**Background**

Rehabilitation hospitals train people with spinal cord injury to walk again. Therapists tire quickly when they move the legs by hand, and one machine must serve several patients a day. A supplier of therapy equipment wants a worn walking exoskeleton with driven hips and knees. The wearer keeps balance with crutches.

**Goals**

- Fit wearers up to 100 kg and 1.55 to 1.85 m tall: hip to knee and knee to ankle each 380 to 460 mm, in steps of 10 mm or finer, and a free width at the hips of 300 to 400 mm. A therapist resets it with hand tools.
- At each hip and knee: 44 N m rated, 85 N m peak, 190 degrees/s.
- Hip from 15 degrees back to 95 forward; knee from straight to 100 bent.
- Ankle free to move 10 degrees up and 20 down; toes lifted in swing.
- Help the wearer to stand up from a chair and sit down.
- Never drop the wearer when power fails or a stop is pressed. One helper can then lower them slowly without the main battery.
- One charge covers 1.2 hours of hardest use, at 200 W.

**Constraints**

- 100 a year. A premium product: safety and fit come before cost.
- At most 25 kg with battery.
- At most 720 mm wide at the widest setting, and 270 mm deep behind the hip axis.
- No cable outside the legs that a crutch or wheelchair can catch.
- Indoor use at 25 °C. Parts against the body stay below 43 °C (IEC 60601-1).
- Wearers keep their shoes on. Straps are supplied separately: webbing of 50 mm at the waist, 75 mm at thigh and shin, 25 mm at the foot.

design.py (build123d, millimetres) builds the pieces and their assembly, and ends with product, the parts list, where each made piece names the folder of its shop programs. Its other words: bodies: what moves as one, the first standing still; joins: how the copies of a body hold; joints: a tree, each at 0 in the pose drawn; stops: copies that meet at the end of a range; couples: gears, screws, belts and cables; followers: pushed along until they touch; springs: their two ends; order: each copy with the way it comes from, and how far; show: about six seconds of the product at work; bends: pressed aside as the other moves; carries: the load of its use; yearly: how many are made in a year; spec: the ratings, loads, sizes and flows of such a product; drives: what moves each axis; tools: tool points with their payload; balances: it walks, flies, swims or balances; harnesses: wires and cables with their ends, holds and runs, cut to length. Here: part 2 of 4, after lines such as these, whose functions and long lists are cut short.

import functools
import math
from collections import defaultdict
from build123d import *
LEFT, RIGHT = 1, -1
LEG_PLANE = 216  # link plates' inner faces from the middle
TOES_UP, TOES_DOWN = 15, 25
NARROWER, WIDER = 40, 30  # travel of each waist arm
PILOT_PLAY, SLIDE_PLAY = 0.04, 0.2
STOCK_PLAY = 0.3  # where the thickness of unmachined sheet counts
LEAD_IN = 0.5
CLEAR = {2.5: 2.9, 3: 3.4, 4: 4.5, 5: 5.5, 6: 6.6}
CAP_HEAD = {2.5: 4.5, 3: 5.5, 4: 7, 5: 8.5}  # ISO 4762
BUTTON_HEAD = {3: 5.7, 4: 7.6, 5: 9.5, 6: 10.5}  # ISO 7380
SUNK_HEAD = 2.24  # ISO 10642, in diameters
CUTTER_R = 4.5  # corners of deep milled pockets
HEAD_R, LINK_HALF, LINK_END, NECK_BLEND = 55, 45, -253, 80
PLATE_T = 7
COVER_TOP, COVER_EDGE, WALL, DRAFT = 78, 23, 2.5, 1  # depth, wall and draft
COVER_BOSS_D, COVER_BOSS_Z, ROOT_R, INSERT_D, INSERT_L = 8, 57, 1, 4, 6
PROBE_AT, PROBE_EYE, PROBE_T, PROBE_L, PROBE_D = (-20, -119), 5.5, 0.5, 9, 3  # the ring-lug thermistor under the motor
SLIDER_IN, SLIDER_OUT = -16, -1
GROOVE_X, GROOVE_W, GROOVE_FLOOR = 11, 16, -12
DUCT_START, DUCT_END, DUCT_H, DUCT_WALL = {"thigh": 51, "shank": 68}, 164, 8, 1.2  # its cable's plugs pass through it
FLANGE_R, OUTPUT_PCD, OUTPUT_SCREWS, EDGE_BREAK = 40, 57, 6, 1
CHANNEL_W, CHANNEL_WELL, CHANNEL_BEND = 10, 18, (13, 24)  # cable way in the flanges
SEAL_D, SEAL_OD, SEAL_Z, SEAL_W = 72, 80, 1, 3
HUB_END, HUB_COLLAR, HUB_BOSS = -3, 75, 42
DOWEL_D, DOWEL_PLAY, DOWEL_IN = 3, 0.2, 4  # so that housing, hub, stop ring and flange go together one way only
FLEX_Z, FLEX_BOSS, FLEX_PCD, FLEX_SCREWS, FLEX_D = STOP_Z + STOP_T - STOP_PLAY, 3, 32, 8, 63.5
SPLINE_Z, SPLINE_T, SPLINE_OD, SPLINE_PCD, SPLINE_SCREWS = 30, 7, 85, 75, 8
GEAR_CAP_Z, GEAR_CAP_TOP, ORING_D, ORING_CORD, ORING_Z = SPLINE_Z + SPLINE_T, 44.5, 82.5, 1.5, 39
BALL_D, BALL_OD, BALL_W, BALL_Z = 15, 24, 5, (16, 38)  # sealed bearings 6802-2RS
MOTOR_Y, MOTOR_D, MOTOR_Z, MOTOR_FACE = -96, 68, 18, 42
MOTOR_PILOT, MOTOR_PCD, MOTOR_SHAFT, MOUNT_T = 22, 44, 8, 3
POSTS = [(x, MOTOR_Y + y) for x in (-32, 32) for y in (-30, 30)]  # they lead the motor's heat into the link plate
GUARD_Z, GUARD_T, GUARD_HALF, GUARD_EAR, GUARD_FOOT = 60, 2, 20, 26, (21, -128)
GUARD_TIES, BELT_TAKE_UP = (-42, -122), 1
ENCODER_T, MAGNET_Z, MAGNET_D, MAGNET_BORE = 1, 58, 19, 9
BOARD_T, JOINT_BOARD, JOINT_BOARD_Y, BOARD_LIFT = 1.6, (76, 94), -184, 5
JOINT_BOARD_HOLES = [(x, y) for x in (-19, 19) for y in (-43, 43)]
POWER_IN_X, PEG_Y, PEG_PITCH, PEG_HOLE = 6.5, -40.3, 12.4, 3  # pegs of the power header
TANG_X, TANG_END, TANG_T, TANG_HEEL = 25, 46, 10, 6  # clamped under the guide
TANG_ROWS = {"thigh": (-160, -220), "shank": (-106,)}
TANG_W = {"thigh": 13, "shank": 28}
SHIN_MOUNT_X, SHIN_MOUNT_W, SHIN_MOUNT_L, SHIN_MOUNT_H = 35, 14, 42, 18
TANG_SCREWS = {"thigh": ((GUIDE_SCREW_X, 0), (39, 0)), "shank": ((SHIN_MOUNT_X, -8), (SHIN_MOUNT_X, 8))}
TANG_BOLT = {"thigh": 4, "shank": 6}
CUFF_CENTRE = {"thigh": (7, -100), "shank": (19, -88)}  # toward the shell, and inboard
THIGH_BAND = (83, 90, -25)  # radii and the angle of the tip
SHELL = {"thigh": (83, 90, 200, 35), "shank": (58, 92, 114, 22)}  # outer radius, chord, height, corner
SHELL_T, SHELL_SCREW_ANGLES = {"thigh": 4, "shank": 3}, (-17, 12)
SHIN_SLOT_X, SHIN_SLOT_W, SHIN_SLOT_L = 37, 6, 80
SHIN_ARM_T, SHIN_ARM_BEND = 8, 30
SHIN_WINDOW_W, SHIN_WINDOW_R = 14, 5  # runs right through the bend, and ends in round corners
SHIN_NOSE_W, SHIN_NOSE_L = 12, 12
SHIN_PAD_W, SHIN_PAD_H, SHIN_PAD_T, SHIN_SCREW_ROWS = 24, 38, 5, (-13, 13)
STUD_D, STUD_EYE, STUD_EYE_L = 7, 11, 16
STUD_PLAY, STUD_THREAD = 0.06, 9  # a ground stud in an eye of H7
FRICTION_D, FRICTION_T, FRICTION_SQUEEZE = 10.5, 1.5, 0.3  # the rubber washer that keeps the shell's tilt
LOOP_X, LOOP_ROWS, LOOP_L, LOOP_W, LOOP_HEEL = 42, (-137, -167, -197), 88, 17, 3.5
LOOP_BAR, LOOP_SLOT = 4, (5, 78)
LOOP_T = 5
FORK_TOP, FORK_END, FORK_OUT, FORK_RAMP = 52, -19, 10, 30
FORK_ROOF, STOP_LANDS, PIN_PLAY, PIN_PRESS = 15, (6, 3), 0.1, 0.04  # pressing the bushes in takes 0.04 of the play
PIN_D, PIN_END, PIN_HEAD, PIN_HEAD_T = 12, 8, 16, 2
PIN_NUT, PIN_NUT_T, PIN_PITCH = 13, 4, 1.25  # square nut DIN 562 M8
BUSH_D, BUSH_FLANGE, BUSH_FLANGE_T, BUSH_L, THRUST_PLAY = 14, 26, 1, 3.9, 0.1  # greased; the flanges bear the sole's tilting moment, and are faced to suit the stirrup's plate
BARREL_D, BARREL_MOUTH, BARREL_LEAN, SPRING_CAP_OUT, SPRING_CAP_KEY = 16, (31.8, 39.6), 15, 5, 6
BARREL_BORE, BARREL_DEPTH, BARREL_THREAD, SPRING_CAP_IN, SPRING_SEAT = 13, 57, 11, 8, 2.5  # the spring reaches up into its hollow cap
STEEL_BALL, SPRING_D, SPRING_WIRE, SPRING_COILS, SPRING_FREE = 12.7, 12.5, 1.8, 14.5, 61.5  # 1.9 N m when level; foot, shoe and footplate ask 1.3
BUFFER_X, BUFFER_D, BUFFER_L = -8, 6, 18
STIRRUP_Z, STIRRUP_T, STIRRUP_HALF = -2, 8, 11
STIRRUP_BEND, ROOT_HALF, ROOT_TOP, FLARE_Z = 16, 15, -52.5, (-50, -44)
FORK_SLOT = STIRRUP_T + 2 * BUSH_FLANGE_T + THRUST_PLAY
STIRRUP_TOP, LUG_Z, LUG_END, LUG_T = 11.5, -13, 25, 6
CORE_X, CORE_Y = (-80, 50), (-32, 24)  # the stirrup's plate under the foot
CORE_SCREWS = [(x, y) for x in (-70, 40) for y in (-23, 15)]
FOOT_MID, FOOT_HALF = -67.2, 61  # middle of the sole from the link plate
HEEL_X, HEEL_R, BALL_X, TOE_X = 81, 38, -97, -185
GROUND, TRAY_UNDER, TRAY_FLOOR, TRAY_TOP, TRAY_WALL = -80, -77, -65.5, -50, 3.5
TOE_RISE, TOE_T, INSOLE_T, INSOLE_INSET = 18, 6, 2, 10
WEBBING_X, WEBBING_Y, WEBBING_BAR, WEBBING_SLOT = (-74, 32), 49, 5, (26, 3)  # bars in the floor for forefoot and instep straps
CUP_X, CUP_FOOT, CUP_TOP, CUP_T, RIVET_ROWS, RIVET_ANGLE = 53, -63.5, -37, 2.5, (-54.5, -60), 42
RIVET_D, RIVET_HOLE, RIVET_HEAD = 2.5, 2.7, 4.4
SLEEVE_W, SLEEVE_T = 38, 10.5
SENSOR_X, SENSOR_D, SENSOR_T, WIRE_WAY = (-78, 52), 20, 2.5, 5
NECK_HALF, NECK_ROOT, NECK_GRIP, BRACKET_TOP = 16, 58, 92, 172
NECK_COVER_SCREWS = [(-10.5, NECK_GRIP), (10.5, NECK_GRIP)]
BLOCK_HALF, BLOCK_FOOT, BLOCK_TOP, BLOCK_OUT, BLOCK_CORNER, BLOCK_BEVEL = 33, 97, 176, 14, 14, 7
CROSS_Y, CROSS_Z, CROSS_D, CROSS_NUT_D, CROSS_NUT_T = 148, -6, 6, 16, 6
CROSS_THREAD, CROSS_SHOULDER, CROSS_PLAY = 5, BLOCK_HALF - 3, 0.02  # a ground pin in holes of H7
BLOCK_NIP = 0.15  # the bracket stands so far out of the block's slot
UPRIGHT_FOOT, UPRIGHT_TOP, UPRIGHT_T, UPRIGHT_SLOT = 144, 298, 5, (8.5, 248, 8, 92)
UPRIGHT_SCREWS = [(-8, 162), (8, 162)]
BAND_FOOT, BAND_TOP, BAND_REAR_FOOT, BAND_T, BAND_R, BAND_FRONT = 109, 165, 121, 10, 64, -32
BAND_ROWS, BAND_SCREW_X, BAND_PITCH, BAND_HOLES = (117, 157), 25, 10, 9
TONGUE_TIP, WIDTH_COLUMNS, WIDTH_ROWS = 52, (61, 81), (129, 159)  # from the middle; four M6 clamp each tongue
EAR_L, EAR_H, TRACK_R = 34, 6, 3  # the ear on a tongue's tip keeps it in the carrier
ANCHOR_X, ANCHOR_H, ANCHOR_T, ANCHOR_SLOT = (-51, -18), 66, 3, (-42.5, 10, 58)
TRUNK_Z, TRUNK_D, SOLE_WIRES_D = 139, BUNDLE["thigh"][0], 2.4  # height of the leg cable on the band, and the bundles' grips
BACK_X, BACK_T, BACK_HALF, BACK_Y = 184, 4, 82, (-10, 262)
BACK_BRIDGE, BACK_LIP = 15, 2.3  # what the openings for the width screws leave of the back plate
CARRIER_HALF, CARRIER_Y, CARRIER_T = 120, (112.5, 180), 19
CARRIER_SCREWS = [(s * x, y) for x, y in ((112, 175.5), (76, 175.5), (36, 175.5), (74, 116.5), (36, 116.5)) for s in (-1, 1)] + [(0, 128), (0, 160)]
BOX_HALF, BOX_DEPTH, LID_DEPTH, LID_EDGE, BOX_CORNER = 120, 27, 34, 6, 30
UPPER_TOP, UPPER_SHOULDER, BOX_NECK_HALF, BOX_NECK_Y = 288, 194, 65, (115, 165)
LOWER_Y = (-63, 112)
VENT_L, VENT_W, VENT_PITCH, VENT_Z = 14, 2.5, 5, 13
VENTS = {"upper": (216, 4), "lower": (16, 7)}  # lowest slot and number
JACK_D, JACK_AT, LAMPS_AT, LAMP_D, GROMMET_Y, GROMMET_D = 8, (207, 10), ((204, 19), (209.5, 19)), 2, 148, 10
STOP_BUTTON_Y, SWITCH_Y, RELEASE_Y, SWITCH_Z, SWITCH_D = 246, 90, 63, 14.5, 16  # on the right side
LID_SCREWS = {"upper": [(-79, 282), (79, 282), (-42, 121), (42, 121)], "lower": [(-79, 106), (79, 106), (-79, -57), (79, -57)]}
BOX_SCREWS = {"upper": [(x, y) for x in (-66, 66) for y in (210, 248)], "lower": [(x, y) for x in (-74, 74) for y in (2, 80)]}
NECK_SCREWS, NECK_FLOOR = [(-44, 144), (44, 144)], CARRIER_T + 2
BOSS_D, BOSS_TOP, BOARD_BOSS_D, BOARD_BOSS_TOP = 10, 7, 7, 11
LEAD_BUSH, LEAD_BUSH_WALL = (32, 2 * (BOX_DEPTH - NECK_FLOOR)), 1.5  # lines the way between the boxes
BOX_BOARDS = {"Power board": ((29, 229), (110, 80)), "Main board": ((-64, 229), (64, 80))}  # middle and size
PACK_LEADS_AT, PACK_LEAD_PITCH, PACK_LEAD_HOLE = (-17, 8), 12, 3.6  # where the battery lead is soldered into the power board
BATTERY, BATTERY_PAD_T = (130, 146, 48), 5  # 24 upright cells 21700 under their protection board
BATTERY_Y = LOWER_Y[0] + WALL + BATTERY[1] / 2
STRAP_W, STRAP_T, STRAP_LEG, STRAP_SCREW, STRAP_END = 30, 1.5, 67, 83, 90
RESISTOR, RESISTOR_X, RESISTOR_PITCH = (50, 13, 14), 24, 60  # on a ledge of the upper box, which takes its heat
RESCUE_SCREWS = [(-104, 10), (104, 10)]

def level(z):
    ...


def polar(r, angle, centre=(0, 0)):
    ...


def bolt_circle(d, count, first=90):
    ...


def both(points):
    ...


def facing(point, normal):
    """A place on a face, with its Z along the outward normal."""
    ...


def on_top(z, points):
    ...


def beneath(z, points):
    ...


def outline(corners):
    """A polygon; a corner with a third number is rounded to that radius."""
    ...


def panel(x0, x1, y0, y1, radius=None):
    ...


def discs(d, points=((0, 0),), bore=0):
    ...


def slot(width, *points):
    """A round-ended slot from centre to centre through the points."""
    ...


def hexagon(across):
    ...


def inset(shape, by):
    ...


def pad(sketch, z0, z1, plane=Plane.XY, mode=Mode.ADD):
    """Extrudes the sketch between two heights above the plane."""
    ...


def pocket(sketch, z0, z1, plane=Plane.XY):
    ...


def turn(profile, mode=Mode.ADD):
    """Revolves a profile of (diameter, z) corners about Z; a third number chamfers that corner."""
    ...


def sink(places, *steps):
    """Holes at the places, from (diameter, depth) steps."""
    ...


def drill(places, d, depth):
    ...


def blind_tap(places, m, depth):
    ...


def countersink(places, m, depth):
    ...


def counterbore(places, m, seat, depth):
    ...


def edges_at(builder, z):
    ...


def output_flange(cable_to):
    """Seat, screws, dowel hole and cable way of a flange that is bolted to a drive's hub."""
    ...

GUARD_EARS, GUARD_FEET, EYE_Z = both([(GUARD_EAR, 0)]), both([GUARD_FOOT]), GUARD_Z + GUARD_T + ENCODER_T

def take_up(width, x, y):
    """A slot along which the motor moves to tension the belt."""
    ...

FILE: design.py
def make_motor_plate():
    (x0, y0), (x1, y1) = POSTS[0], POSTS[-1]
    with BuildPart() as mount:
        pad(panel(x0 - 5.5, x1 + 5.5, y0 - 7, y1 + 6, 6), 0, MOUNT_T)
        for at in POSTS:
            pocket(take_up(CLEAR[4], *at), 0, MOUNT_T)
        drill(on_top(MOUNT_T, [(0, MOTOR_Y)]), MOTOR_PILOT + 0.3, MOUNT_T)
        countersink([Pos(0, MOTOR_Y) * p for p in on_top(MOUNT_T, bolt_circle(MOTOR_PCD, 4))], 3, MOUNT_T)
        drill(on_top(MOUNT_T, GUARD_FEET), 3, MOUNT_T)
    return mount.part


def make_belt_guard():
    top, foot = GUARD_Z + GUARD_T, MOTOR_FACE + MOUNT_T
    with BuildPart() as guard:
        with BuildSketch(level(GUARD_Z)):
            add(outline([(-GUARD_HALF, GUARD_FOOT[1]), (GUARD_HALF, GUARD_FOOT[1]), (GUARD_HALF, GUARD_HALF, 8), (-GUARD_HALF, GUARD_HALF, 8)]))
            add(slot(10, *GUARD_EARS))
            add(slot(8, *GUARD_FEET))
            Circle(MAGNET_D / 2 + 1.5, mode=Mode.SUBTRACT)
            with Locations(*both([(3, y) for y in GUARD_TIES])):
                Rectangle(2, 4, mode=Mode.SUBTRACT)
        extrude(amount=GUARD_T)
        for s in (-1, 1):
            pad(panel(s * GUARD_HALF, s * (GUARD_HALF - 1.5), GUARD_TIES[1], -GUARD_HALF), top, top + 4)
        pad(discs(7, GUARD_EARS), GEAR_CAP_TOP, GUARD_Z)
        drill(on_top(top, GUARD_EARS), CLEAR[3], top - GEAR_CAP_TOP)
        for at in GUARD_FEET:
            pad(take_up(7, *at), foot, top)
            pocket(take_up(CLEAR[3], *at), foot, top)
    return guard.part


def board(size, holes):
    with BuildPart() as card:
        pad(panel(-size[0] / 2, size[0] / 2, -size[1] / 2, size[1] / 2, 3), 0, BOARD_T)
        drill(on_top(BOARD_T, holes), 3.2, BOARD_T)
    return card.part


def corner_holes(size):
    return both([(size[0] / 2 - 4, s * (size[1] / 2 - 4)) for s in (-1, 1)])


def make_joint_board():
    with BuildPart() as card:
        add(board(JOINT_BOARD, JOINT_BOARD_HOLES))
        drill(on_top(BOARD_T, [(POWER_IN_X + s * PEG_PITCH / 2, PEG_Y) for s in (-1, 1)]), PEG_HOLE, BOARD_T)
    return card.part


def make_power_board():
    size, (x, y) = BOX_BOARDS["Power board"][1], PACK_LEADS_AT
    with BuildPart() as card:
        add(board(size, corner_holes(size)))
        drill(on_top(BOARD_T, [(x, y + s * PACK_LEAD_PITCH / 2) for s in (-1, 1)]), PACK_LEAD_HOLE, BOARD_T)
    return card.part


def make_main_board():
    size = BOX_BOARDS["Main board"][1]
    return board(size, corner_holes(size))


# ======== Cuffs: X toward the shell, Y outboard, Z along the leg

def tangent_angle(point, centre, radius):
    dx, dy = point[0] - centre[0], point[1] - centre[1]
    return math.degrees(math.atan2(dy, dx) - math.acos(radius / math.hypot(dx, dy)))


def tang_places(link):
    return [facing((x, 0, z), (0, 1, 0)) for x, z in TANG_SCREWS[link]]


def radial(radius, angle, z):
    """A place on the inside of a shell."""
    return facing((*polar(radius, angle), z), (*polar(-1, angle), 0))


BAND_HOLE_PLACES = [facing((*polar(THIGH_BAND[1], angle, CUFF_CENTRE["thigh"]), 0), (*polar(1, angle), 0)) for angle in SHELL_SCREW_ANGLES]


def make_thigh_band():
    centre, (inner, outer, tip), half = CUFF_CENTRE["thigh"], THIGH_BAND, TANG_W["thigh"] / 2
    heel, throat = (TANG_END, 0), (TANG_END - 7, -TANG_T)
    leave, meet = tangent_angle(heel, centre, outer), tangent_angle(throat, centre, inner)
    with BuildPart() as band:
        with BuildSketch(level(-half)) as shape:
            with BuildLine():
                Polyline(polar(inner, meet, centre), throat, (TANG_X, -TANG_T), (TANG_X, 0), heel, polar(outer, leave, centre))
                ThreePointArc(*[polar(outer, a, centre) for a in (leave, 0, tip)])
                Line(polar(outer, tip, centre), polar(inner, tip, centre))
                ThreePointArc(*[polar(inner, a, centre) for a in (tip, 0, meet)])
            make_face()
            for corner, radius in ((throat, 8), (heel, TANG_HEEL), (polar(outer, tip, centre), 3)):
                fillet(shape.vertices().sort_by_distance((*corner, 0))[0], radius)
        extrude(amount=2 * half, dir=(0, 0, 1))
        drill(tang_places("thigh"), TANG_BOLT["thigh"], TANG_T + 4)
        drill(BAND_HOLE_PLACES, 4, outer - inner + 1)
    return band.part


def curved_sheet(shape, radius, thickness, middle=0):
    """A sheet bent about Z to this outer radius, whose outside looks like the shape from +X."""
    arc = Edge.make_three_point_arc(*[(*polar(radius, a), middle - 150) for a in (-80, 0, 80)])
    prism = Solid.extrude((Plane.YZ * shape).face(), (radius + 1, 0, 0))
    skin = Face.extrude(arc, (0, 0, 300)).intersect(prism).faces()[0]
    thicken(skin, thickness, normal_override=(-1, 0, 0))


BAND_SPREAD = (TANG_ROWS["thigh"][0] - TANG_ROWS["thigh"][1]) / 2
SHELL_SCREWS = [radial(SHELL["thigh"][0] - SHELL_T["thigh"], a, z) for a in SHELL_SCREW_ANGLES for z in (-BAND_SPREAD, BAND_SPREAD)]
SHIN_SCREWS = [radial(SHELL["shank"][0] - SHELL_T["shank"], 0, z) for z in SHIN_SCREW_ROWS]


def make_thigh_shell():
    radius, chord, height, corner = SHELL["thigh"]
    with BuildPart() as shell:
        curved_sheet(panel(-chord / 2, chord / 2, -height / 2, height / 2, corner), radius, SHELL_T["thigh"])
        countersink(SHELL_SCREWS, 4, SHELL_T["thigh"] + 1)
    return shell.part


def make_shin_shell():
    radius, chord, height, corner = SHELL["shank"]
    with BuildPart() as shell:
        with BuildSketch(mode=Mode.PRIVATE) as shape:
            RectangleRounded(chord, height, corner)
            with Locations(*both([(SHIN_SLOT_X, 0)])):
                SlotOverall(SHIN_SLOT_L, SHIN_SLOT_W, rotation=90, mode=Mode.SUBTRACT)
        curved_sheet(shape.sketch, radius, SHELL_T["shank"])
        countersink(SHIN_SCREWS, 3, SHELL_T["shank"] + 1)
    return shell.part


STUD_REACH = SHELL["shank"][0] + SHIN_PAD_T + STUD_EYE / 2  # from the shell's axis
STUD_X, STUD_TIP = CUFF_CENTRE["shank"][0] + STUD_REACH, CUFF_CENTRE["shank"][1] - SHIN_PAD_W / 2
STUD_ROOT = STUD_TIP + STUD_EYE_L + FRICTION_T - FRICTION_SQUEEZE
SHIN_BEND_X, SHIN_BEND_Y = STUD_X - SHIN_ARM_T / 2 - SHIN_ARM_BEND, -SHIN_ARM_T - SHIN_ARM_BEND
SHIN_TILT = math.degrees(math.asin(STUD_EYE / math.hypot(SHIN_ARM_T, SHIN_NOSE_W)) - math.atan2(SHIN_ARM_T, SHIN_NOSE_W))  # the pad meets the arm's nose


def make_shin_mount():
    """Straddles the arm's tang in a notch of the guide, and clamps it on the link plate. Y runs along the leg and Z outboard."""
    x, y, way = SHIN_MOUNT_W / 2, SHIN_MOUNT_L / 2, TANG_W["shank"] / 2 + SLIDE_PLAY
    with BuildPart() as mount:
        pad(outline([(-x, -y, CUTTER_R), (x, -y, 1), (x, y, 1), (-x, y, CUTTER_R)]), -SHIN_MOUNT_H, -STOCK_PLAY)
        pocket(panel(-x, x, -way, way), -SHIN_ARM_T, 0)
        drill(beneath(-SHIN_MOUNT_H, [(0, row) for _, row in TANG_SCREWS["shank"]]), TANG_BOLT["shank"], SHIN_MOUNT_H)
    return mount.part


def shin_arm_faces():
    """The arm's tang and nose, each seen from outside, with the ends of the window."""
    half, nose, window, r = TANG_W["shank"] / 2, SHIN_NOSE_W / 2, SHIN_WINDOW_W / 2, SHIN_WINDOW_R
    taper = [(SHIN_BEND_Y, half), (SHIN_BEND_Y - 2 * r, half, 20), (STUD_ROOT + SHIN_NOSE_L, nose, 20), (STUD_ROOT, nose)]
    return (panel(TANG_X, SHIN_BEND_X, -half, half) - panel(SHIN_BEND_X - r, STUD_X, -window, window, r),
            outline(taper + [(y, -z, *rest) for y, z, *rest in taper[::-1]]) - panel(SHIN_BEND_Y - r, 0, -window, window, r))


def make_shin_arm():
    """A flat bar that runs forward from the mount, bends inboard and ends in the stud on which the shell tilts."""
    (tang, nose), d, length = shin_arm_faces(), STUD_D - STUD_PLAY, STUD_ROOT - STUD_TIP
    tip = facing((STUD_X, STUD_TIP, 0), (0, -1, 0))
    with BuildPart(mode=Mode.PRIVATE) as stud:
        turn([(0, -length), (d, -length), (d, 0, 0.3), (0, 0)])
    with BuildPart() as arm:
        pad(tang, 0, SHIN_ARM_T, Plane.XZ)
        with BuildSketch(Plane.YZ.offset(SHIN_BEND_X)), Locations((-SHIN_ARM_T / 2, 0)):
            Rectangle(SHIN_ARM_T, TANG_W["shank"])
            Rectangle(SHIN_ARM_T, SHIN_WINDOW_W, mode=Mode.SUBTRACT)
        revolve(axis=Axis((SHIN_BEND_X, SHIN_BEND_Y, 0), DOWN), revolution_arc=90)
        pad(nose, STUD_X - SHIN_ARM_T / 2, STUD_X + SHIN_ARM_T / 2, Plane.YZ)
        add(tip * stud.part)
        blind_tap([tip], 4, STUD_THREAD)
        drill(tang_places("shank"), CLEAR[TANG_BOLT["shank"]], SHIN_ARM_T)
    return arm.part


def make_shin_pad():
    """The shell's saddle, with the eye that turns on the arm's stud. Z runs outboard along the stud, and Y along the leg."""
    r, half, top, back = STUD_EYE / 2, SHIN_PAD_W / 2, SHIN_PAD_H / 2, -STUD_EYE / 2 - 2 * SHIN_PAD_T
    side = [(back, top), (-r, top, 2), (-r, r, 3.5), (0, r)]
    with BuildPart() as saddle:
        with BuildSketch(level(-half)):
            add(outline(side + [(x, -y, *rest) for x, y, *rest in side[::-1]]))
            Circle(r)
        extrude(amount=SHIN_PAD_W)
        pocket(panel(-r, r, -top, top), STUD_EYE_L - half, half)
        pocket(Pos(-STUD_REACH, 0) * Rot(0, 0, 180) * discs(2 * SHELL["shank"][0]), -top, top, Plane.XZ)
        pocket(discs(STUD_D), -half, half)
        drill([facing((-r, y, 0), (1, 0, 0)) for y in SHIN_SCREW_ROWS], 3, 2 * SHIN_PAD_T)
    return saddle.part


def make_friction_washer():
    with BuildPart() as washer:
        pad(discs(FRICTION_D, bore=STUD_D + SLIDE_PLAY), 0, FRICTION_T)
    return washer.part


def make_strap_loop():
    (width, length), edge = LOOP_SLOT, LOOP_W - LOOP_HEEL
    with BuildPart() as loop:
        pad(panel(-LOOP_HEEL, edge, -LOOP_L / 2, LOOP_L / 2, 3), -LOOP_T / 2, LOOP_T / 2)
        pocket(slot(width, *[(edge - LOOP_BAR - width / 2, s * (length - width) / 2) for s in (-1, 1)]), -LOOP_T, LOOP_T)
        drill(on_top(LOOP_T / 2, [(0, y - LOOP_ROWS[1]) for y in LOOP_ROWS]), CLEAR[3], LOOP_T)
    return loop.part


# ======== Ankle and foot

STIRRUP_Y = FOOT_MID - STIRRUP_Z  # middle of the left stirrup's upright


def stop_land(angle, way, length):
    """Inner and outer end of the flat on the stirrup's head that meets the fork's roof at this angle."""
    x = (FORK_ROOF - STIRRUP_TOP * math.cos(math.radians(angle))) / math.sin(math.radians(angle))
    return [(way * u, z) for u, z in ((x, STIRRUP_TOP), polar(length, -angle, (x, STIRRUP_TOP)))]


def stirrup_head(foot):
    (front, nose), (rear, tail), under = stop_land(TOES_UP, -1, STOP_LANDS[0]), stop_land(TOES_DOWN, 1, STOP_LANDS[1]), LUG_Z - LUG_T
    flare = [(ROOT_HALF, foot), (ROOT_HALF, FLARE_Z[0], 8), (STIRRUP_HALF, FLARE_Z[1], 8)]
    head = [(STIRRUP_HALF, under, 3), (LUG_END, under, 4), (LUG_END, LUG_Z), (rear[0], LUG_Z, 3), (rear[0], 0, 3), tail, rear, front, nose, (nose[0], 2, 3), (-STIRRUP_HALF, -8, 8)]
    return flare + head + [(-x, *rest) for x, *rest in flare[::-1]]


def stirrup_core(start):
    (x0, x1), (y0, y1) = CORE_X, CORE_Y
    return [(-ROOT_HALF, start), (-ROOT_HALF, y0, 10), (x0, y0, 10), (x0, y1, 10), (x1, y1, 10), (x1, y0, 10), (ROOT_HALF, y0, 10), (ROOT_HALF, start)]


def stirrup_bend(top, more=0):
    """The stirrup's section through its bend, in Y and Z."""
    outside, inside = STIRRUP_Y - STIRRUP_T / 2 - more, STIRRUP_Y + STIRRUP_T / 2 + more
    under, over = TRAY_UNDER - more, TRAY_UNDER + STIRRUP_T
    return outline([(outside, top), (outside, under, STIRRUP_BEND + STIRRUP_T), (CORE_Y[0], under), (CORE_Y[0], over), (inside, over, STIRRUP_BEND + more), (inside, top)])


def stirrup_room():
    pocket(stirrup_bend(TRAY_TOP, LEAD_IN), -ROOT_HALF - 2 * SLIDE_PLAY, ROOT_HALF + 2 * SLIDE_PLAY, Plane.YZ)


def handed(part, side):
    with BuildPart() as piece:
        add(part)
        if side == RIGHT:
            mirror(about=Plane.XZ, mode=Mode.REPLACE)
    return piece.part


CORE_WINDOWS = [(-62, -24, -19, 14, 8), (10, 32, -17, 14, 8)]


@functools.cache
def make_left_stirrup():
    with BuildPart() as stirrup:
        pad(outline(stirrup_head(ROOT_TOP)), -STIRRUP_Y - STIRRUP_T / 2, -STIRRUP_Y + STIRRUP_T / 2, Plane.XZ)
        pad(stirrup_bend(ROOT_TOP), -ROOT_HALF, ROOT_HALF, Plane.YZ)
        pad(outline(stirrup_core(CORE_Y[0] - 12)), TRAY_UNDER, TRAY_UNDER + STIRRUP_T)
        for window in CORE_WINDOWS:
            pocket(panel(*window), TRAY_UNDER, TRAY_FLOOR)
        drill([facing((0, STIRRUP_Y - STIRRUP_T / 2, 0), (0, -1, 0))], BUSH_D, STIRRUP_T)
        drill(on_top(TRAY_UNDER + STIRRUP_T, CORE_SCREWS), 3, STIRRUP_T)
    return stirrup.part


def make_right_stirrup():
    return handed(make_left_stirrup(), RIGHT)


def heel_outline(less, front=BALL_X):
    half = FOOT_HALF - less
    return outline([(front, -half), (HEEL_X - less, -half, HEEL_R - less), (HEEL_X - less, half, HEEL_R - less), (front, half)])


RIVETS = [facing((*polar(HEEL_R, s * RIVET_ANGLE, (HEEL_X - HEEL_R, s * (FOOT_HALF - HEEL_R))), z), (*polar(1, s * RIVET_ANGLE), 0))
          for s in (-1, 1) for z in RIVET_ROWS]
RISER_Y = TRAY_WALL - FOOT_HALF + 2  # the sole's wires climb the outer wall here
WEBBING_BARS = [(x, s * WEBBING_Y) for x in WEBBING_X for s in (-1, 1)]


def webbing_way(gap=WEBBING_SLOT[1]):
    """A strap's bar with this gap on both sides."""
    return panel(-WEBBING_SLOT[0] / 2, WEBBING_SLOT[0] / 2, -WEBBING_BAR / 2 - gap, WEBBING_BAR / 2 + gap)


@functools.cache
def make_left_foot_tray():
    with BuildPart(mode=Mode.PRIVATE) as room:
        pad(heel_outline(TRAY_WALL, TOE_X), TRAY_FLOOR, 0)
        fillet(edges_at(room, TRAY_FLOOR), CUP_FOOT - TRAY_FLOOR)
        pocket(stirrup_bend(0, 2), -ROOT_HALF - WALL, ROOT_HALF + WALL, Plane.YZ)  # leaves a skin over the stirrup's bend
    with BuildPart() as tray:
        pad(heel_outline(0), TRAY_UNDER, TRAY_TOP)
        pad(outline([(BALL_X, TRAY_UNDER), (BALL_X, TRAY_TOP, 12), (HEEL_X + 1, TRAY_TOP), (HEEL_X + 1, TRAY_UNDER)]), -2 * FOOT_HALF, 2 * FOOT_HALF, Plane.XZ, Mode.INTERSECT)
        add(room.part, mode=Mode.SUBTRACT)
        pocket(inset(outline(stirrup_core(-FOOT_HALF)), -2 * SLIDE_PLAY), TRAY_UNDER, TRAY_UNDER + STIRRUP_T)
        stirrup_room()
        pocket(discs(SENSOR_D + 0.6, [(x, 0) for x in SENSOR_X]), TRAY_FLOOR - SENSOR_T, TRAY_FLOOR)
        pocket(slot(WIRE_WAY, *[(x, 0) for x in SENSOR_X]), TRAY_FLOOR - SENSOR_T + 0.4, TRAY_FLOOR)
        pocket(outline([(-12, 0), (-WIRE_WAY / 2, -12), (-WIRE_WAY / 2, RISER_Y - 1.5), (WIRE_WAY / 2, RISER_Y - 1.5), (WIRE_WAY / 2, -12), (12, 0)]),
               TRAY_FLOOR - SENSOR_T + 0.4, TRAY_TOP - 8)
        pocket(panel(-WIRE_WAY / 2, WIRE_WAY / 2, RISER_Y - 1.5, RISER_Y + 10), TRAY_UNDER, TRAY_FLOOR)
        for at in WEBBING_BARS:
            pocket(Pos(at) * webbing_way(), TRAY_UNDER, CUP_FOOT)
            pad(Pos(at) * webbing_way(0), TRAY_UNDER + WEBBING_SLOT[1], TRAY_FLOOR)
        pad(panel(-3, 3, RISER_Y - 3, RISER_Y + 2.5, 1), TRAY_TOP - 8, TRAY_TOP - 4)
        drill([Pos(0, RISER_Y, TRAY_TOP)], SOLE_WIRES_D, 9)
        countersink(on_top(TRAY_FLOOR, CORE_SCREWS), 3, STIRRUP_T)
        drill(RIVETS, RIVET_HOLE, TRAY_WALL + 1)
    return tray.part


def make_right_foot_tray():
    return handed(make_left_foot_tray(), RIGHT)


def sole_outline():
    return outline([(HEEL_X, -FOOT_HALF, HEEL_R), (HEEL_X, FOOT_HALF, HEEL_R), (TOE_X, FOOT_HALF, 45), (TOE_X, -18, 42), (-130, -FOOT_HALF, 85)])


def under_sole():
    """From the side, what lies below the sole, which turns up at the toes."""
    with BuildSketch() as profile:
        with BuildLine():
            toes = TangentArc((BALL_X - 8, GROUND), (TOE_X - 1, GROUND + TOE_RISE), tangent=(-1, 0))
            Polyline(toes @ 1, (2 * TOE_X, GROUND + TOE_RISE), (2 * TOE_X, 2 * GROUND), (2 * HEEL_X, 2 * GROUND), (2 * HEEL_X, GROUND), toes @ 0)
        make_face()
    return profile.sketch


def sole_profile():
    """The sole from the side: thin under the tray and thick at the toes."""
    with BuildSketch() as profile:
        with BuildLine():
            top = TangentArc((BALL_X, TRAY_FLOOR + INSOLE_T), (TOE_X - 1, GROUND + TOE_RISE + TOE_T), tangent=(-1, -0.05))
            Polyline(top @ 0, (BALL_X, TRAY_UNDER), (HEEL_X + 1, TRAY_UNDER), (HEEL_X + 1, GROUND - 1), (TOE_X - 1, GROUND - 1), top @ 1)
        make_face()
        add(under_sole(), mode=Mode.SUBTRACT)
    return profile.sketch


@functools.cache
def make_left_sole():
    with BuildPart() as sole:
        pad(sole_outline(), GROUND, TRAY_TOP)
        pad(sole_profile(), -2 * FOOT_HALF, 2 * FOOT_HALF, Plane.XZ, Mode.INTERSECT)
    return sole.part


def make_right_sole():
    return handed(make_left_sole(), RIGHT)


def make_insole():
    with BuildPart() as insole:
        pad(heel_outline(INSOLE_INSET), 0, INSOLE_T)
        for at in WEBBING_BARS:
            pocket(Pos(at) * webbing_way(), 0, INSOLE_T)
    return insole.part


def make_heel_cup():
    with BuildPart() as cup:
        pad(heel_outline(TRAY_WALL), CUP_FOOT, CUP_TOP)
        pocket(heel_outline(TRAY_WALL + CUP_T), CUP_FOOT, CUP_TOP)
        pad(outline([(CUP_X, CUP_FOOT), (CUP_X, CUP_TOP, 10), (HEEL_X - 9, CUP_TOP, 10), (HEEL_X, CUP_TOP - 9), (HEEL_X, CUP_FOOT)]), -FOOT_HALF, FOOT_HALF, Plane.XZ, Mode.INTERSECT)
        sink(RIVETS, (RIVET_HOLE, 0), (RIVET_HOLE, TRAY_WALL + CUP_T), (RIVET_HEAD + 1.6, TRAY_WALL + CUP_T), (RIVET_HEAD + 1.6, TRAY_WALL + CUP_T + 1))
    return cup.part


def make_stirrup_sleeve():
    with BuildPart() as sleeve:
        pad(outline([(-SLEEVE_W / 2, -FOOT_HALF), (2 - SLEEVE_W / 2, -FOOT_HALF - SLEEVE_T, 3), (SLEEVE_W / 2 - 2, -FOOT_HALF - SLEEVE_T, 3), (SLEEVE_W / 2, -FOOT_HALF)]), TRAY_UNDER, TRAY_TOP)
        stirrup_room()
    return sleeve.part


PIN_THREAD = (SLIDER_IN - PIN_NUT_T - PIN_PITCH, SLIDER_IN + 2 * PIN_PITCH)

def make_ankle_pin():
    """Pressed into the outer cheek, so that only the bushes turn on it. The nut draws its shoulder against the inner cheek, and can't pinch the fork."""
    journal, land, tip = PIN_D - PIN_PLAY, PIN_D + PIN_PRESS, PIN_THREAD[0]
    inner, outer, head = STIRRUP_Z - FORK_SLOT / 2, STIRRUP_Z + FORK_SLOT / 2, FORK_OUT - PIN_HEAD_T + THRUST_PLAY
    with BuildPart() as pin:
        turn([(0, tip), (PIN_END - PILOT_PLAY / 2, tip, 0.8), (PIN_END - PILOT_PLAY / 2, inner),
              (journal, inner, LEAD_IN), (journal, outer), (land, outer + LEAD_IN), (land, head), (PIN_HEAD, head), (PIN_HEAD, FORK_OUT, 0.3), (0, FORK_OUT)])
    return pin.part


def make_ankle_bush():
    seat = BUSH_D + 0.04  # pressed into the stirrup
    with BuildPart() as bush:
        turn([(PIN_D, -BUSH_L), (seat, -BUSH_L, 0.3), (seat, 0), (BUSH_FLANGE, 0), (BUSH_FLANGE, BUSH_FLANGE_T), (PIN_D, BUSH_FLANGE_T)])
    return bush.part


BALL_DEPTH = (BARREL_MOUTH[1] - LUG_Z - STEEL_BALL / 2) / math.cos(math.radians(BARREL_LEAN))
SPRING_L = BALL_DEPTH + SPRING_SEAT - math.sqrt(STEEL_BALL ** 2 - (SPRING_D - 2 * SPRING_WIRE) ** 2) / 2


def make_ankle_spring():
    with BuildPart() as spring:
        pad(discs(SPRING_D, bore=SPRING_D - 2 * SPRING_WIRE), 0, SPRING_L)
    return spring.part


def make_spring_cap():
    """It sets the spring's preload."""
    with BuildPart() as cap:
        turn([(BARREL_BORE, -SPRING_CAP_IN, 0.3), (BARREL_D, -SPRING_CAP_IN, 0.6), (BARREL_D, SPRING_CAP_OUT, 0.8), (SPRING_CAP_KEY, SPRING_CAP_OUT),
              (SPRING_CAP_KEY, SPRING_SEAT), (BARREL_BORE, SPRING_SEAT)])
        pocket(hexagon(SPRING_CAP_KEY + PILOT_PLAY), SPRING_SEAT, SPRING_CAP_OUT)
    return cap.part


def make_ankle_buffer():
    with BuildPart() as buffer:
        pad(discs(BUFFER_D), 0, BUFFER_L)
    return buffer.part


# ======== Waist

BAND_SCREWS = both([(BAND_SCREW_X, y) for y in BAND_ROWS])
BLOCK_IN = SLIDER_IN + BLOCK_NIP
CROSS_HOLE = facing((BLOCK_HALF, CROSS_Y, CROSS_Z), (1, 0, 0))


def make_hip_bracket():
    lean = tangent_angle((NECK_HALF, NECK_ROOT), (0, 0), FLANGE_R)
    x, y = polar(FLANGE_R, lean)
    with BuildPart() as bracket:
        with BuildSketch(level(SLIDER_IN)) as shape:
            with BuildLine():
                Polyline((x, y), (NECK_HALF, NECK_ROOT), (NECK_HALF, BRACKET_TOP), (-NECK_HALF, BRACKET_TOP), (-NECK_HALF, NECK_ROOT), (-x, y))
                ThreePointArc((-x, y), (0, -FLANGE_R), (x, y))
            make_face()
            fillet(shape.vertices().filter_by_position(Axis.Y, NECK_ROOT - 1, NECK_ROOT + 1), 50)
            fillet(shape.vertices().group_by(Axis.Y)[-1], 2)
        extrude(amount=SLIDER_OUT - SLIDER_IN, dir=(0, 0, 1))
        chamfer(edges_at(bracket, SLIDER_IN), EDGE_BREAK)
        output_flange([(CHANNEL_BEND[0], 36), (0, NECK_ROOT), (0, TRUNK_Z - 8)])
        pocket(discs(22, [(0, TRUNK_Z - 8)]), SLIDER_IN, SLIDER_OUT)  # cable window
        pocket(panel(-BLOCK_HALF, BLOCK_HALF, UPRIGHT_FOOT, BRACKET_TOP), SLIDER_IN, SLIDER_IN + UPRIGHT_T)
        drill(on_top(SLIDER_OUT, UPRIGHT_SCREWS), 4, SLIDER_OUT - SLIDER_IN)
        countersink(beneath(SLIDER_IN, NECK_COVER_SCREWS), 3, SLIDER_OUT - SLIDER_IN)
        drill([CROSS_HOLE], CROSS_D, 2 * BLOCK_HALF)
    return bracket.part


def make_neck_cover():
    low, top = HEAD_R - 4, BLOCK_FOOT - SLIDE_PLAY
    with BuildPart() as fairing:
        with BuildSketch(Plane.YZ):
            with BuildLine():
                Polyline((low, PLATE_T), (low, SLIDER_OUT), (top, SLIDER_OUT), (top, BLOCK_OUT - 2))
                ThreePointArc((top, BLOCK_OUT - 2), ((low + top) / 2, 2), (low, PLATE_T))
            make_face()
        extrude(amount=NECK_HALF, both=True)
        pocket(discs(2 * HEAD_R + 6), SLIDER_OUT, BLOCK_OUT)
        pad(panel(SLIDE_PLAY - CHANNEL_W / 2, CHANNEL_W / 2 - SLIDE_PLAY, NECK_GRIP - 3, NECK_GRIP + 3), GROOVE_FLOOR + SLIDE_PLAY, SLIDER_OUT)  # presses the trunk on the channel's floor
        pocket(slot(TRUNK_D, (0, SLIDER_IN), (0, GROOVE_FLOOR + TRUNK_D / 2)), -NECK_GRIP - 3, 3 - NECK_GRIP, Plane.XZ)
        drill(beneath(SLIDER_OUT, NECK_COVER_SCREWS), INSERT_D, INSERT_L + LEAD_IN)
    return fairing.part


def make_waist_block():
    """A clamp cap: the band's four screws squeeze the hip bracket between band and block."""
    half = NECK_HALF + PILOT_PLAY / 2
    with BuildPart() as block:
        pad(panel(-BLOCK_HALF, BLOCK_HALF, 0, BLOCK_TOP, BLOCK_CORNER), BLOCK_IN, BLOCK_OUT)
        chamfer(edges_at(block, BLOCK_OUT), BLOCK_BEVEL)
        pocket(panel(-LINK_HALF, LINK_HALF, 0, BLOCK_FOOT), SLIDER_IN, BLOCK_OUT)
        pocket(panel(-half, half, 0, BLOCK_TOP), SLIDER_IN, SLIDER_OUT)
        blind_tap(beneath(BLOCK_IN, BAND_SCREWS), 5, 11.5)
        drill([CROSS_HOLE], CROSS_D, 2 * BLOCK_HALF)
    return block.part


def make_cross_pin():
    end = BLOCK_HALF + CROSS_NUT_T
    half = [(CROSS_D - CROSS_PLAY, CROSS_SHOULDER - 1), (CROSS_THREAD, CROSS_SHOULDER), (CROSS_THREAD, end, 0.6), (0, end)]
    with BuildPart() as pin:
        turn([(d, -z, *edge) for d, z, *edge in half[::-1]] + half)
    return pin.part


def make_cross_nut():
    with BuildPart() as nut:
        turn([(CROSS_THREAD, 0), (CROSS_NUT_D, 0), (CROSS_NUT_D, CROSS_NUT_T, 1), (CROSS_THREAD, CROSS_NUT_T)])
    return nut.part


def make_upright():
    x, y, width, length = UPRIGHT_SLOT
    half = NECK_HALF - SLIDE_PLAY
    with BuildPart() as upright:
        with BuildSketch():
            add(outline([(-half, UPRIGHT_FOOT + 0.5), (half, UPRIGHT_FOOT + 0.5), (half, UPRIGHT_TOP, 8), (-half, UPRIGHT_TOP, 8)]))
            with Locations(*both([(x, y)])):
                SlotOverall(length, width, rotation=90, mode=Mode.SUBTRACT)
        extrude(amount=UPRIGHT_T)
        countersink(beneath(0, UPRIGHT_SCREWS), 4, UPRIGHT_T)
    return upright.part


def make_belt_anchor():
    x, width, length = ANCHOR_SLOT  # for 50 mm webbing
    with BuildPart() as anchor:
        with BuildSketch(level(-ANCHOR_T / 2)):
            add(panel(*ANCHOR_X, -ANCHOR_H / 2, ANCHOR_H / 2, 8))
            with Locations((x, 0)):
                RectangleRounded(width, length, 4, mode=Mode.SUBTRACT)
        extrude(amount=ANCHOR_T)
        drill(on_top(ANCHOR_T / 2, [(-BAND_SCREW_X, y - sum(BAND_ROWS) / 2) for y in BAND_ROWS]), CLEAR[5], ANCHOR_T)
    return anchor.part


def make_anchor_spacer():
    """Holds the anchor off the band, so that the belt passes behind it at every depth setting."""
    with BuildPart() as spacer:
        pad(panel(BAND_FRONT, ANCHOR_X[1], BAND_FOOT, BAND_TOP, 3), -ANCHOR_T / 2, ANCHOR_T / 2)
        drill(on_top(ANCHOR_T / 2, [(-BAND_SCREW_X, y) for y in BAND_ROWS]), CLEAR[5], ANCHOR_T)
    return spacer.part


# The waist arms lie in the wearer's frame, from the middle between the hips.
BAND_INSIDE, BAND_BACK = LEG_PLANE + SLIDER_IN - BAND_T, BACK_X + STOCK_PLAY
BEND_X, BEND_Y = BAND_BACK - BAND_R, BAND_INSIDE - BAND_R
BEND_HALF = (BAND_R + BAND_T) * math.sin(math.radians(45))
BAND_TAPER = (-16, 30)  # where the band deepens, across the bend
SIDE_WAY, REAR_WAY, WAY_W = (0, 30), (4, 7), 8  # cable slots in the band; the rear one lies to both sides of the bend's end
BAND_HOLE_X = [BAND_PITCH * k - BAND_SCREW_X for k in range(BAND_HOLES)]
WIDTH_SCREWS = [(x, y) for x in WIDTH_COLUMNS for y in WIDTH_ROWS]


def band_faces():
    """An arm's side, bend and rear, each with its cable slot."""
    ear, top = TONGUE_TIP + EAR_L, BAND_TOP + EAR_H
    rear = outline([(BEND_Y, BAND_REAR_FOOT), (BEND_Y, BAND_TOP), (ear, BAND_TOP, 1), (ear, top, TRACK_R), (TONGUE_TIP, top, 4), (TONGUE_TIP, BAND_REAR_FOOT, 4)])
    bend = outline([(-BEND_HALF, BAND_REAR_FOOT), (BAND_TAPER[0], BAND_REAR_FOOT, 40), (BAND_TAPER[1], BAND_FOOT, 40), (BEND_HALF, BAND_FOOT), (BEND_HALF, BAND_TOP), (-BEND_HALF, BAND_TOP)])
    ways = (SIDE_WAY, (-BEND_HALF, REAR_WAY[1] - BEND_HALF), (BEND_Y - REAR_WAY[0], BEND_Y))
    return [face - slot(WAY_W, *[(x, TRUNK_Z) for x in way]) for face, way in zip((panel(BAND_FRONT, BEND_X, BAND_FOOT, BAND_TOP), bend, rear), ways)]


def band_holes(side):
    """Diameter and places of the depth holes and of the width screws' holes."""
    return [(CLEAR[5], [facing((x, -side * (BAND_INSIDE + BAND_T), z), (0, -side, 0)) for x in BAND_HOLE_X for z in BAND_ROWS]),
            (CLEAR[6], [facing((BAND_BACK + BAND_T, -side * y, z), (1, 0, 0)) for y, z in WIDTH_SCREWS])]


def duct_screws(side, lift=0):
    return [facing((x, -side * (BAND_INSIDE - lift), TRUNK_Z + side * z), (0, side, 0)) for x, z in WAIST_DUCT_SCREWS]


def waist_arm(side):
    front, bend, rear = band_faces()
    with BuildPart(mode=Mode.PRIVATE) as corner:
        curved_sheet(bend, BAND_R + BAND_T, BAND_T, TRUNK_Z)
    with BuildPart() as arm:
        pad(front, -BAND_INSIDE - BAND_T, -BAND_INSIDE, Plane.XZ)
        add(Pos(BEND_X, BEND_Y) * Rot(0, 0, 45) * corner.part)
        pad(rear, BAND_BACK, BAND_BACK + BAND_T, Plane.YZ)
        if side == LEFT:
            mirror(about=Plane.XZ, mode=Mode.REPLACE)
        for d, holes in band_holes(side):
            drill(holes, d, BAND_T)
        blind_tap(duct_screws(side), 3, WAIST_DUCT_THREAD)
    return arm.part


def make_left_waist_arm():
    return waist_arm(LEFT)


def make_right_waist_arm():
    return waist_arm(RIGHT)


WAIST_DUCT_X, WAIST_DUCT_ANGLE = 64, 40  # where the duct begins, and how far it follows the bend
WAIST_DUCT_SCREWS, WAIST_DUCT_EAR, WAIST_DUCT_THREAD = ((70, 13), (114, -13)), 2.5, 6.5


def waist_sweep(section, start, angle, mode):
    r = BAND_R - DUCT_H / 2
    across = Plane((BEND_X, -BEND_Y - r, 0), x_dir=(0, 1, 0), z_dir=(1, 0, 0))
    pad(section, start - BEND_X, 0, across, mode)
    revolve(across * section, Axis((BEND_X, -BEND_Y, 0), (0, 0, 1)), angle, mode=mode)


def make_waist_duct():
    """A channel that is screwed over the cable; a saddle at each end presses it on the band."""
    with BuildPart() as duct:
        waist_sweep(outline([(-DUCT_H / 2, -9), (DUCT_H / 2, -5, 3), (DUCT_H / 2, 5, 3), (-DUCT_H / 2, 9)]), WAIST_DUCT_X, WAIST_DUCT_ANGLE, Mode.ADD)
        for x, z in WAIST_DUCT_SCREWS:
            pad(slot(9, (x, 0), (x, z)), BAND_INSIDE - WAIST_DUCT_EAR, BAND_INSIDE, Plane.XZ)
        countersink([Pos(0, 0, -TRUNK_Z) * at for at in duct_screws(LEFT, WAIST_DUCT_EAR)], 3, WAIST_DUCT_EAR)
        waist_sweep(slot(TRUNK_D, (-DUCT_H, 0), ((TRUNK_D - DUCT_H) / 2, 0)), WAIST_DUCT_X, WAIST_DUCT_ANGLE, Mode.SUBTRACT)
        waist_sweep(panel(-DUCT_H, DUCT_H / 2 - DUCT_WALL, -3.5, 3.5, 1), WAIST_DUCT_X + 6, WAIST_DUCT_ANGLE - 6, Mode.SUBTRACT)
    return duct.part


WIDTH_THREADS = both([(x, y) for x in range(WIDTH_COLUMNS[0] - NARROWER, WIDTH_COLUMNS[1] + WIDER + 1, BAND_PITCH) for y in WIDTH_ROWS])
CHANNEL_FLOOR = STOCK_PLAY + BAND_T


def make_rear_carrier():
    """Each tongue has a channel of its own: the middle rib stops its tip, and the end of the track its ear."""
    rib, stop, end = TONGUE_TIP - NARROWER, TONGUE_TIP + EAR_L + WIDER, CARRIER_HALF + 1
    low, mouth, high = BAND_REAR_FOOT - SLIDE_PLAY, BAND_TOP + 1, BAND_TOP + EAR_H + SLIDE_PLAY
    channel = [(end, low), (end, mouth), (stop, mouth), (stop, high, TRACK_R), (rib, high, TRACK_R), (rib, low, TRACK_R)]
    with BuildPart() as carrier:
        pad(panel(-CARRIER_HALF, CARRIER_HALF, *CARRIER_Y, 2), 0, CARRIER_T)
        for s in (-1, 1):
            pocket(outline([(s * x, *rest) for x, *rest in channel]), 0, CHANNEL_FLOOR)
            pocket(slot(WAY_W, (s * (BEND_Y - REAR_WAY[0] - NARROWER), TRUNK_Z), (s * end, TRUNK_Z)), 0, CARRIER_T)
        blind_tap(beneath(0, CARRIER_SCREWS), 4, 11.2)
        drill(on_top(CARRIER_T, WIDTH_THREADS), 6, CARRIER_T)
        drill(on_top(CARRIER_T, NECK_SCREWS), 4, CARRIER_T)
    return carrier.part


def make_back_plate():
    """Its wings shut the ears' tracks."""
    lip, track = BAND_REAR_FOOT + BACK_LIP, BAND_TOP + STOCK_PLAY
    half = [(BACK_HALF, BACK_Y[0], 8), (BACK_HALF, lip, 2), (BACK_BRIDGE, lip, 5), (BACK_BRIDGE, track, 5), (CARRIER_HALF, track, 2), (CARRIER_HALF, CARRIER_Y[1], 2),
            (BACK_HALF, CARRIER_Y[1], 8), (BACK_HALF, BACK_Y[1], 8)]
    with BuildPart() as plate:
        pad(outline(half + [(-x, y, r) for x, y, r in half[::-1]]), -BACK_T, 0)
        countersink(beneath(-BACK_T, CARRIER_SCREWS + BOX_SCREWS["upper"] + BOX_SCREWS["lower"]), 4, BACK_T)
    return plate.part


# ======== Back boxes

def box_outline(which):
    if which == "lower":
        half = [(BOX_HALF, LOWER_Y[0], BOX_CORNER), (BOX_HALF, LOWER_Y[1], 8)]
    else:
        half = [(BOX_NECK_HALF, BOX_NECK_Y[0], 12), (BOX_NECK_HALF, BOX_NECK_Y[1], 10), (BOX_HALF, UPPER_SHOULDER, 10), (BOX_HALF, UPPER_TOP, BOX_CORNER)]
    return outline(half + [(-x, y, r) for x, y, r in half[::-1]])


def wall_boss(x, wall, out, width, depth):
    half = [(width / 2 + 5, wall + out), (width / 2 + 5, wall), (width / 2, wall, CUTTER_R), (width / 2, wall - out * depth, CUTTER_R)]
    return outline([(x + dx, *rest) for dx, *rest in half] + [(x - dx, *rest) for dx, *rest in half[::-1]])


def box_room(which):
    """The pocket of a box, with a boss on the wall for each lid screw."""
    with BuildSketch() as room:
        add(inset(box_outline(which), WALL))
        bounds = room.sketch.bounding_box()
        for x, y in LID_SCREWS[which]:
            wall, out = (bounds.max.Y, 1) if y > bounds.center().Y else (bounds.min.Y, -1)
            add(wall_boss(x, wall, out, BOSS_D, BOSS_D), mode=Mode.SUBTRACT)
    return room.sketch


def vents(which):
    lowest, count = VENTS[which]
    return [[(lowest + k * VENT_PITCH, VENT_Z + s * (VENT_L - VENT_W) / 2) for s in (-1, 1)] for k in range(count)]


def lead_way(more, reach, mode=Mode.ADD, radius=None):
    """The lead bush's section, grown by more, across the gap between the boxes and this far into each."""
    x, z = (length / 2 + more for length in LEAD_BUSH)
    pad(panel(-x, x, BOX_DEPTH - z, BOX_DEPTH + z, radius), -BOX_NECK_Y[0] - reach, reach - LOWER_Y[1], Plane.XZ, mode)


def make_lead_bush():
    """Lies in notches of both boxes and their lids, with its collar in the gap."""
    with BuildPart() as bush:
        lead_way(-SLIDE_PLAY / 2, WALL + 1)
        lead_way(1, -STOCK_PLAY)
        lead_way(-LEAD_BUSH_WALL, WALL + 1, Mode.SUBTRACT, 3)
        fillet([edge for face in bush.faces().filter_by(Axis.Y) for wire in face.inner_wires() if wire.edges().filter_by(GeomType.CIRCLE) for edge in wire.edges()], 0.6)
    return bush.part


def box_features(which):
    for ends in vents(which):
        for s in (-1, 1):
            pocket(slot(VENT_W, *ends), s * (BOX_HALF - WALL), s * BOX_HALF, Plane.YZ)
    pad(discs(BOSS_D, BOX_SCREWS[which]), WALL, BOSS_TOP)
    drill(on_top(BOSS_TOP, BOX_SCREWS[which]), 4, BOSS_TOP)
    blind_tap(on_top(BOX_DEPTH, LID_SCREWS[which]), 3, BOX_DEPTH - CARRIER_T)
    lead_way(0, WALL, Mode.SUBTRACT)


def side_wall(side, y, z):
    return facing((-side * BOX_HALF, y, z), (-side, 0, 0))


def board_screws(name):
    (x0, y0), size = BOX_BOARDS[name]
    return [(x0 + x, y0 + y) for x, y in corner_holes(size)]


RESISTOR_Y = UPPER_TOP - WALL - RESISTOR[1] / 2 - LEAD_IN
RESISTOR_SCREWS = [(RESISTOR_X + s * RESISTOR_PITCH / 2, RESISTOR_Y) for s in (-1, 1)]


def make_upper_box():
    step = CARRIER_Y[1] + SLIDE_PLAY
    screws = board_screws("Power board") + board_screws("Main board")
    with BuildPart() as box:
        pad(box_outline("upper"), 0, BOX_DEPTH)
        pocket(panel(-BOX_HALF, BOX_HALF, 0, step), 0, CARRIER_T)
        pocket(box_room("upper"), NECK_FLOOR, BOX_DEPTH)
        with BuildSketch(level(WALL)) as deep:
            add(box_room("upper"))
            add(panel(-BOX_HALF, BOX_HALF, 0, step + WALL), mode=Mode.SUBTRACT)
            fillet(deep.vertices().group_by(Axis.Y)[0], 2 * CUTTER_R)
        extrude(amount=BOX_DEPTH, mode=Mode.SUBTRACT)
        box_features("upper")
        pad(discs(BOARD_BOSS_D, screws), WALL, BOARD_BOSS_TOP)
        pad(wall_boss(RESISTOR_X, UPPER_TOP - WALL, 1, RESISTOR_PITCH + BOSS_D, RESISTOR[1] + 1), WALL, BOARD_BOSS_TOP)
        blind_tap(on_top(BOARD_BOSS_TOP, screws + RESISTOR_SCREWS), 3, 7.5)
        drill(on_top(NECK_FLOOR, NECK_SCREWS), CLEAR[4], WALL)
        drill([facing((s * BOX_NECK_HALF, GROMMET_Y, BOX_DEPTH), (s, 0, 0)) for s in (-1, 1)], GROMMET_D, WALL)
        drill([side_wall(LEFT, *JACK_AT)], JACK_D + SLIDE_PLAY, WALL)
        drill([side_wall(LEFT, *at) for at in LAMPS_AT], LAMP_D, WALL)
        drill([side_wall(RIGHT, STOP_BUTTON_Y, SWITCH_Z)], SWITCH_D + SLIDE_PLAY, WALL)
    return box.part


STRAP_SCREWS = both([(STRAP_SCREW, BATTERY_Y)])


def make_lower_box():
    with BuildPart() as box:
        pad(box_outline("lower"), 0, BOX_DEPTH)
        pocket(box_room("lower"), WALL, BOX_DEPTH)
        box_features("lower")
        pad(discs(BOSS_D + 2, STRAP_SCREWS), WALL, BOARD_BOSS_TOP)
        blind_tap(on_top(BOARD_BOSS_TOP, STRAP_SCREWS), 4, 7.7)
        drill([side_wall(RIGHT, y, SWITCH_Z) for y in (SWITCH_Y, RELEASE_Y)], SWITCH_D + SLIDE_PLAY, WALL)
        countersink(beneath(0, RESCUE_SCREWS), 3, WALL)
    return box.part


def lid_body(which, less):
    top = BOX_DEPTH + LID_DEPTH - less
    with BuildPart() as body:
        pad(inset(box_outline(which), less) if less else box_outline(which), BOX_DEPTH - less, top)
        fillet(edges_at(body, top), LID_EDGE - less)
    return body.part


def box_lid(which):
    top = BOX_DEPTH + LID_DEPTH
    with BuildPart() as lid:
        add(lid_body(which, 0))
        add(lid_body(which, WALL), mode=Mode.SUBTRACT)
        pad(discs(BOSS_D, LID_SCREWS[which]), BOX_DEPTH, top - WALL + 0.2)
        counterbore(on_top(top, LID_SCREWS[which]), 3, LID_DEPTH - 4, LID_DEPTH)
        lead_way(0, WALL, Mode.SUBTRACT)
        if which == "upper":
            drill([facing((s * BOX_NECK_HALF, GROMMET_Y, BOX_DEPTH), (s, 0, 0)) for s in (-1, 1)], GROMMET_D, WALL)
    return lid.part


def make_upper_lid():
    return box_lid("upper")


def make_lower_lid():
    return box_lid("lower")


STRAP_UNDER = WALL + BATTERY[2] + BATTERY_PAD_T - 1.6  # squeezes the foam by a third


def make_battery_strap():
    t, foot = STRAP_T, BOARD_BOSS_TOP
    half = [(STRAP_LEG, STRAP_UNDER, t), (STRAP_LEG, foot, 2 * t), (STRAP_END, foot), (STRAP_END, foot + t), (STRAP_LEG + t, foot + t, t), (STRAP_LEG + t, STRAP_UNDER + t, 2 * t)]
    with BuildPart() as strap:
        pad(outline(half + [(-x, *rest) for x, *rest in half[::-1]]), -STRAP_W / 2, STRAP_W / 2, Plane.XZ)
        drill(on_top(foot + t, both([(STRAP_SCREW, 0)])), CLEAR[4], t)
    return strap.part


def make_battery_pad():
    with BuildPart() as foam:
        pad(panel(-60, 60, -STRAP_W / 2, STRAP_W / 2, 3), 0, BATTERY_PAD_T)
    return foam.part


# ======== Bought parts

KEY = {2.5: 2, 3: 2.5, 4: 3, 5: 4}


def shank(d, length, z=0):
    return [(0, -length), (d, -length, 0.12 * min(d, 5)), (d, z)]


def make_screw(standard, d, length):
    with BuildPart() as screw:
        if standard == "ISO4762":
            turn(shank(d, length) + [(CAP_HEAD[d], 0), (CAP_HEAD[d], d, 0.1 * d), (0, d)])
            pocket(hexagon(KEY[d]), 0.45 * d, d)
        elif standard == "ISO7380":
            turn(shank(d, length) + [(BUTTON_HEAD[d], 0), (BUTTON_HEAD[d], 0.1 * d), (1.5 * d, 0.32 * d), (0.8 * d, 0.55 * d), (0, 0.55 * d)])
            pocket(hexagon(0.62 * d), 0.1 * d, d)
        elif standard == "ISO10642":
            turn(shank(d, length, -0.62 * d) + [(SUNK_HEAD * d, 0), (0, 0)])
            pocket(hexagon(0.62 * d), -0.45 * d, 0)
        else:
            turn(shank(d, length) + [(0, 0)])
            pocket(hexagon(d / 2), -3, 0)
    return screw.part


def make_ring(bore, outside, width):
    with BuildPart() as ring:
        pad(discs(outside, bore=bore), 0, width)
    return ring.part


def make_block(length, width, height, radius):
    with BuildPart() as block:
        pad(panel(-length / 2, length / 2, -width / 2, width / 2, radius), 0, height)
    return block.part


def make_nut(d, across, height):
    with BuildPart() as nut:
        pad(hexagon(across), 0, height)
        pocket(discs(d), 0, height)
    return nut.part


def make_standoff(d, across, height, stud):
    with BuildPart() as post:
        pad(hexagon(across), 0, height)
        pad(discs(d), -stud, 0)
        pocket(discs(d), max(height - 10, 0.5), height)
    return post.part


def make_insert():
    with BuildPart() as insert:
        pad(discs(INSERT_D, bore=3), -INSERT_L, 0)
    return insert.part


def make_rivet():
    grip, head = TRAY_WALL + CUP_T, [(0, 1.5), (2.2, 1.25), (3.6, 0.7), (RIVET_HEAD, 0), (RIVET_D, 0)]
    with BuildPart() as rivet:
        turn(head + [(d, -grip - z) for d, z in head[::-1]])
    return rivet.part


def make_dowel(length):
    d = DOWEL_D + 0.01  # m6
    with BuildPart() as dowel:
        turn([(0, 0), (d, 0, 0.3), (d, length, 0.3), (0, length)])
    return dowel.part


def make_square_nut():
    with BuildPart() as nut:
        add(make_block(PIN_NUT, PIN_NUT, PIN_NUT_T, LEAD_IN))
        pocket(discs(PIN_END), 0, PIN_NUT_T)
    return nut.part


def make_plate_sensor():
    with BuildPart() as lug:
        pad(discs(PROBE_EYE), 0, PROBE_T)
        pad(panel(-PROBE_D / 2, PROBE_D / 2, -PROBE_L, 0), 0, PROBE_T)
        pad(panel(-PROBE_D / 2, PROBE_D / 2, -PROBE_L, -PROBE_EYE / 2 - 1), PROBE_T, PROBE_D)
        pocket(discs(CLEAR[3]), 0, PROBE_T)
    return lug.part


def make_ball():
    with BuildPart() as ball:
        Sphere(STEEL_BALL / 2)
    return ball.part


def make_oring():
    with BuildPart() as ring:
        Torus((ORING_D + ORING_CORD) / 2, ORING_CORD / 2)
    return ring.part


def make_lip_seal():
    with BuildPart() as seal:
        turn([(SEAL_OD, 0), (SEAL_OD, SEAL_W), (SEAL_OD - 2.4, SEAL_W), (SEAL_OD - 2.4, 1), (SEAL_D + 3.2, 1), (SEAL_D + 1.4, SEAL_W), (SEAL_D - 0.4, SEAL_W - 0.6), (SEAL_D + 1.6, 0)])
    return seal.part


def make_flexspline():
    with BuildPart() as cup:
        turn([(BALL_OD, FLEX_Z), (HUB_BOSS - 2, FLEX_Z), (HUB_BOSS - 2, FLEX_Z + 1), (FLEX_D - 2, FLEX_Z + 1), (FLEX_D - 2, SPLINE_Z), (FLEX_D, SPLINE_Z), (FLEX_D, GEAR_CAP_Z),
              (FLEX_D - 3, GEAR_CAP_Z), (FLEX_D - 3, FLEX_Z + 1.5), (HUB_BOSS - 2, FLEX_Z + 1.5), (HUB_BOSS - 2, FLEX_Z + FLEX_BOSS), (BALL_OD, FLEX_Z + FLEX_BOSS)])
        drill(beneath(FLEX_Z, bolt_circle(FLEX_PCD, FLEX_SCREWS)), CLEAR[4], FLEX_BOSS)
    return cup.part


def make_circular_spline():
    with BuildPart() as ring:
        pad(discs(SPLINE_OD - PILOT_PLAY, bore=FLEX_D + 0.4), SPLINE_Z, GEAR_CAP_Z)
        drill(beneath(SPLINE_Z, bolt_circle(SPLINE_PCD, SPLINE_SCREWS)), CLEAR[3], SPLINE_T)
    return ring.part
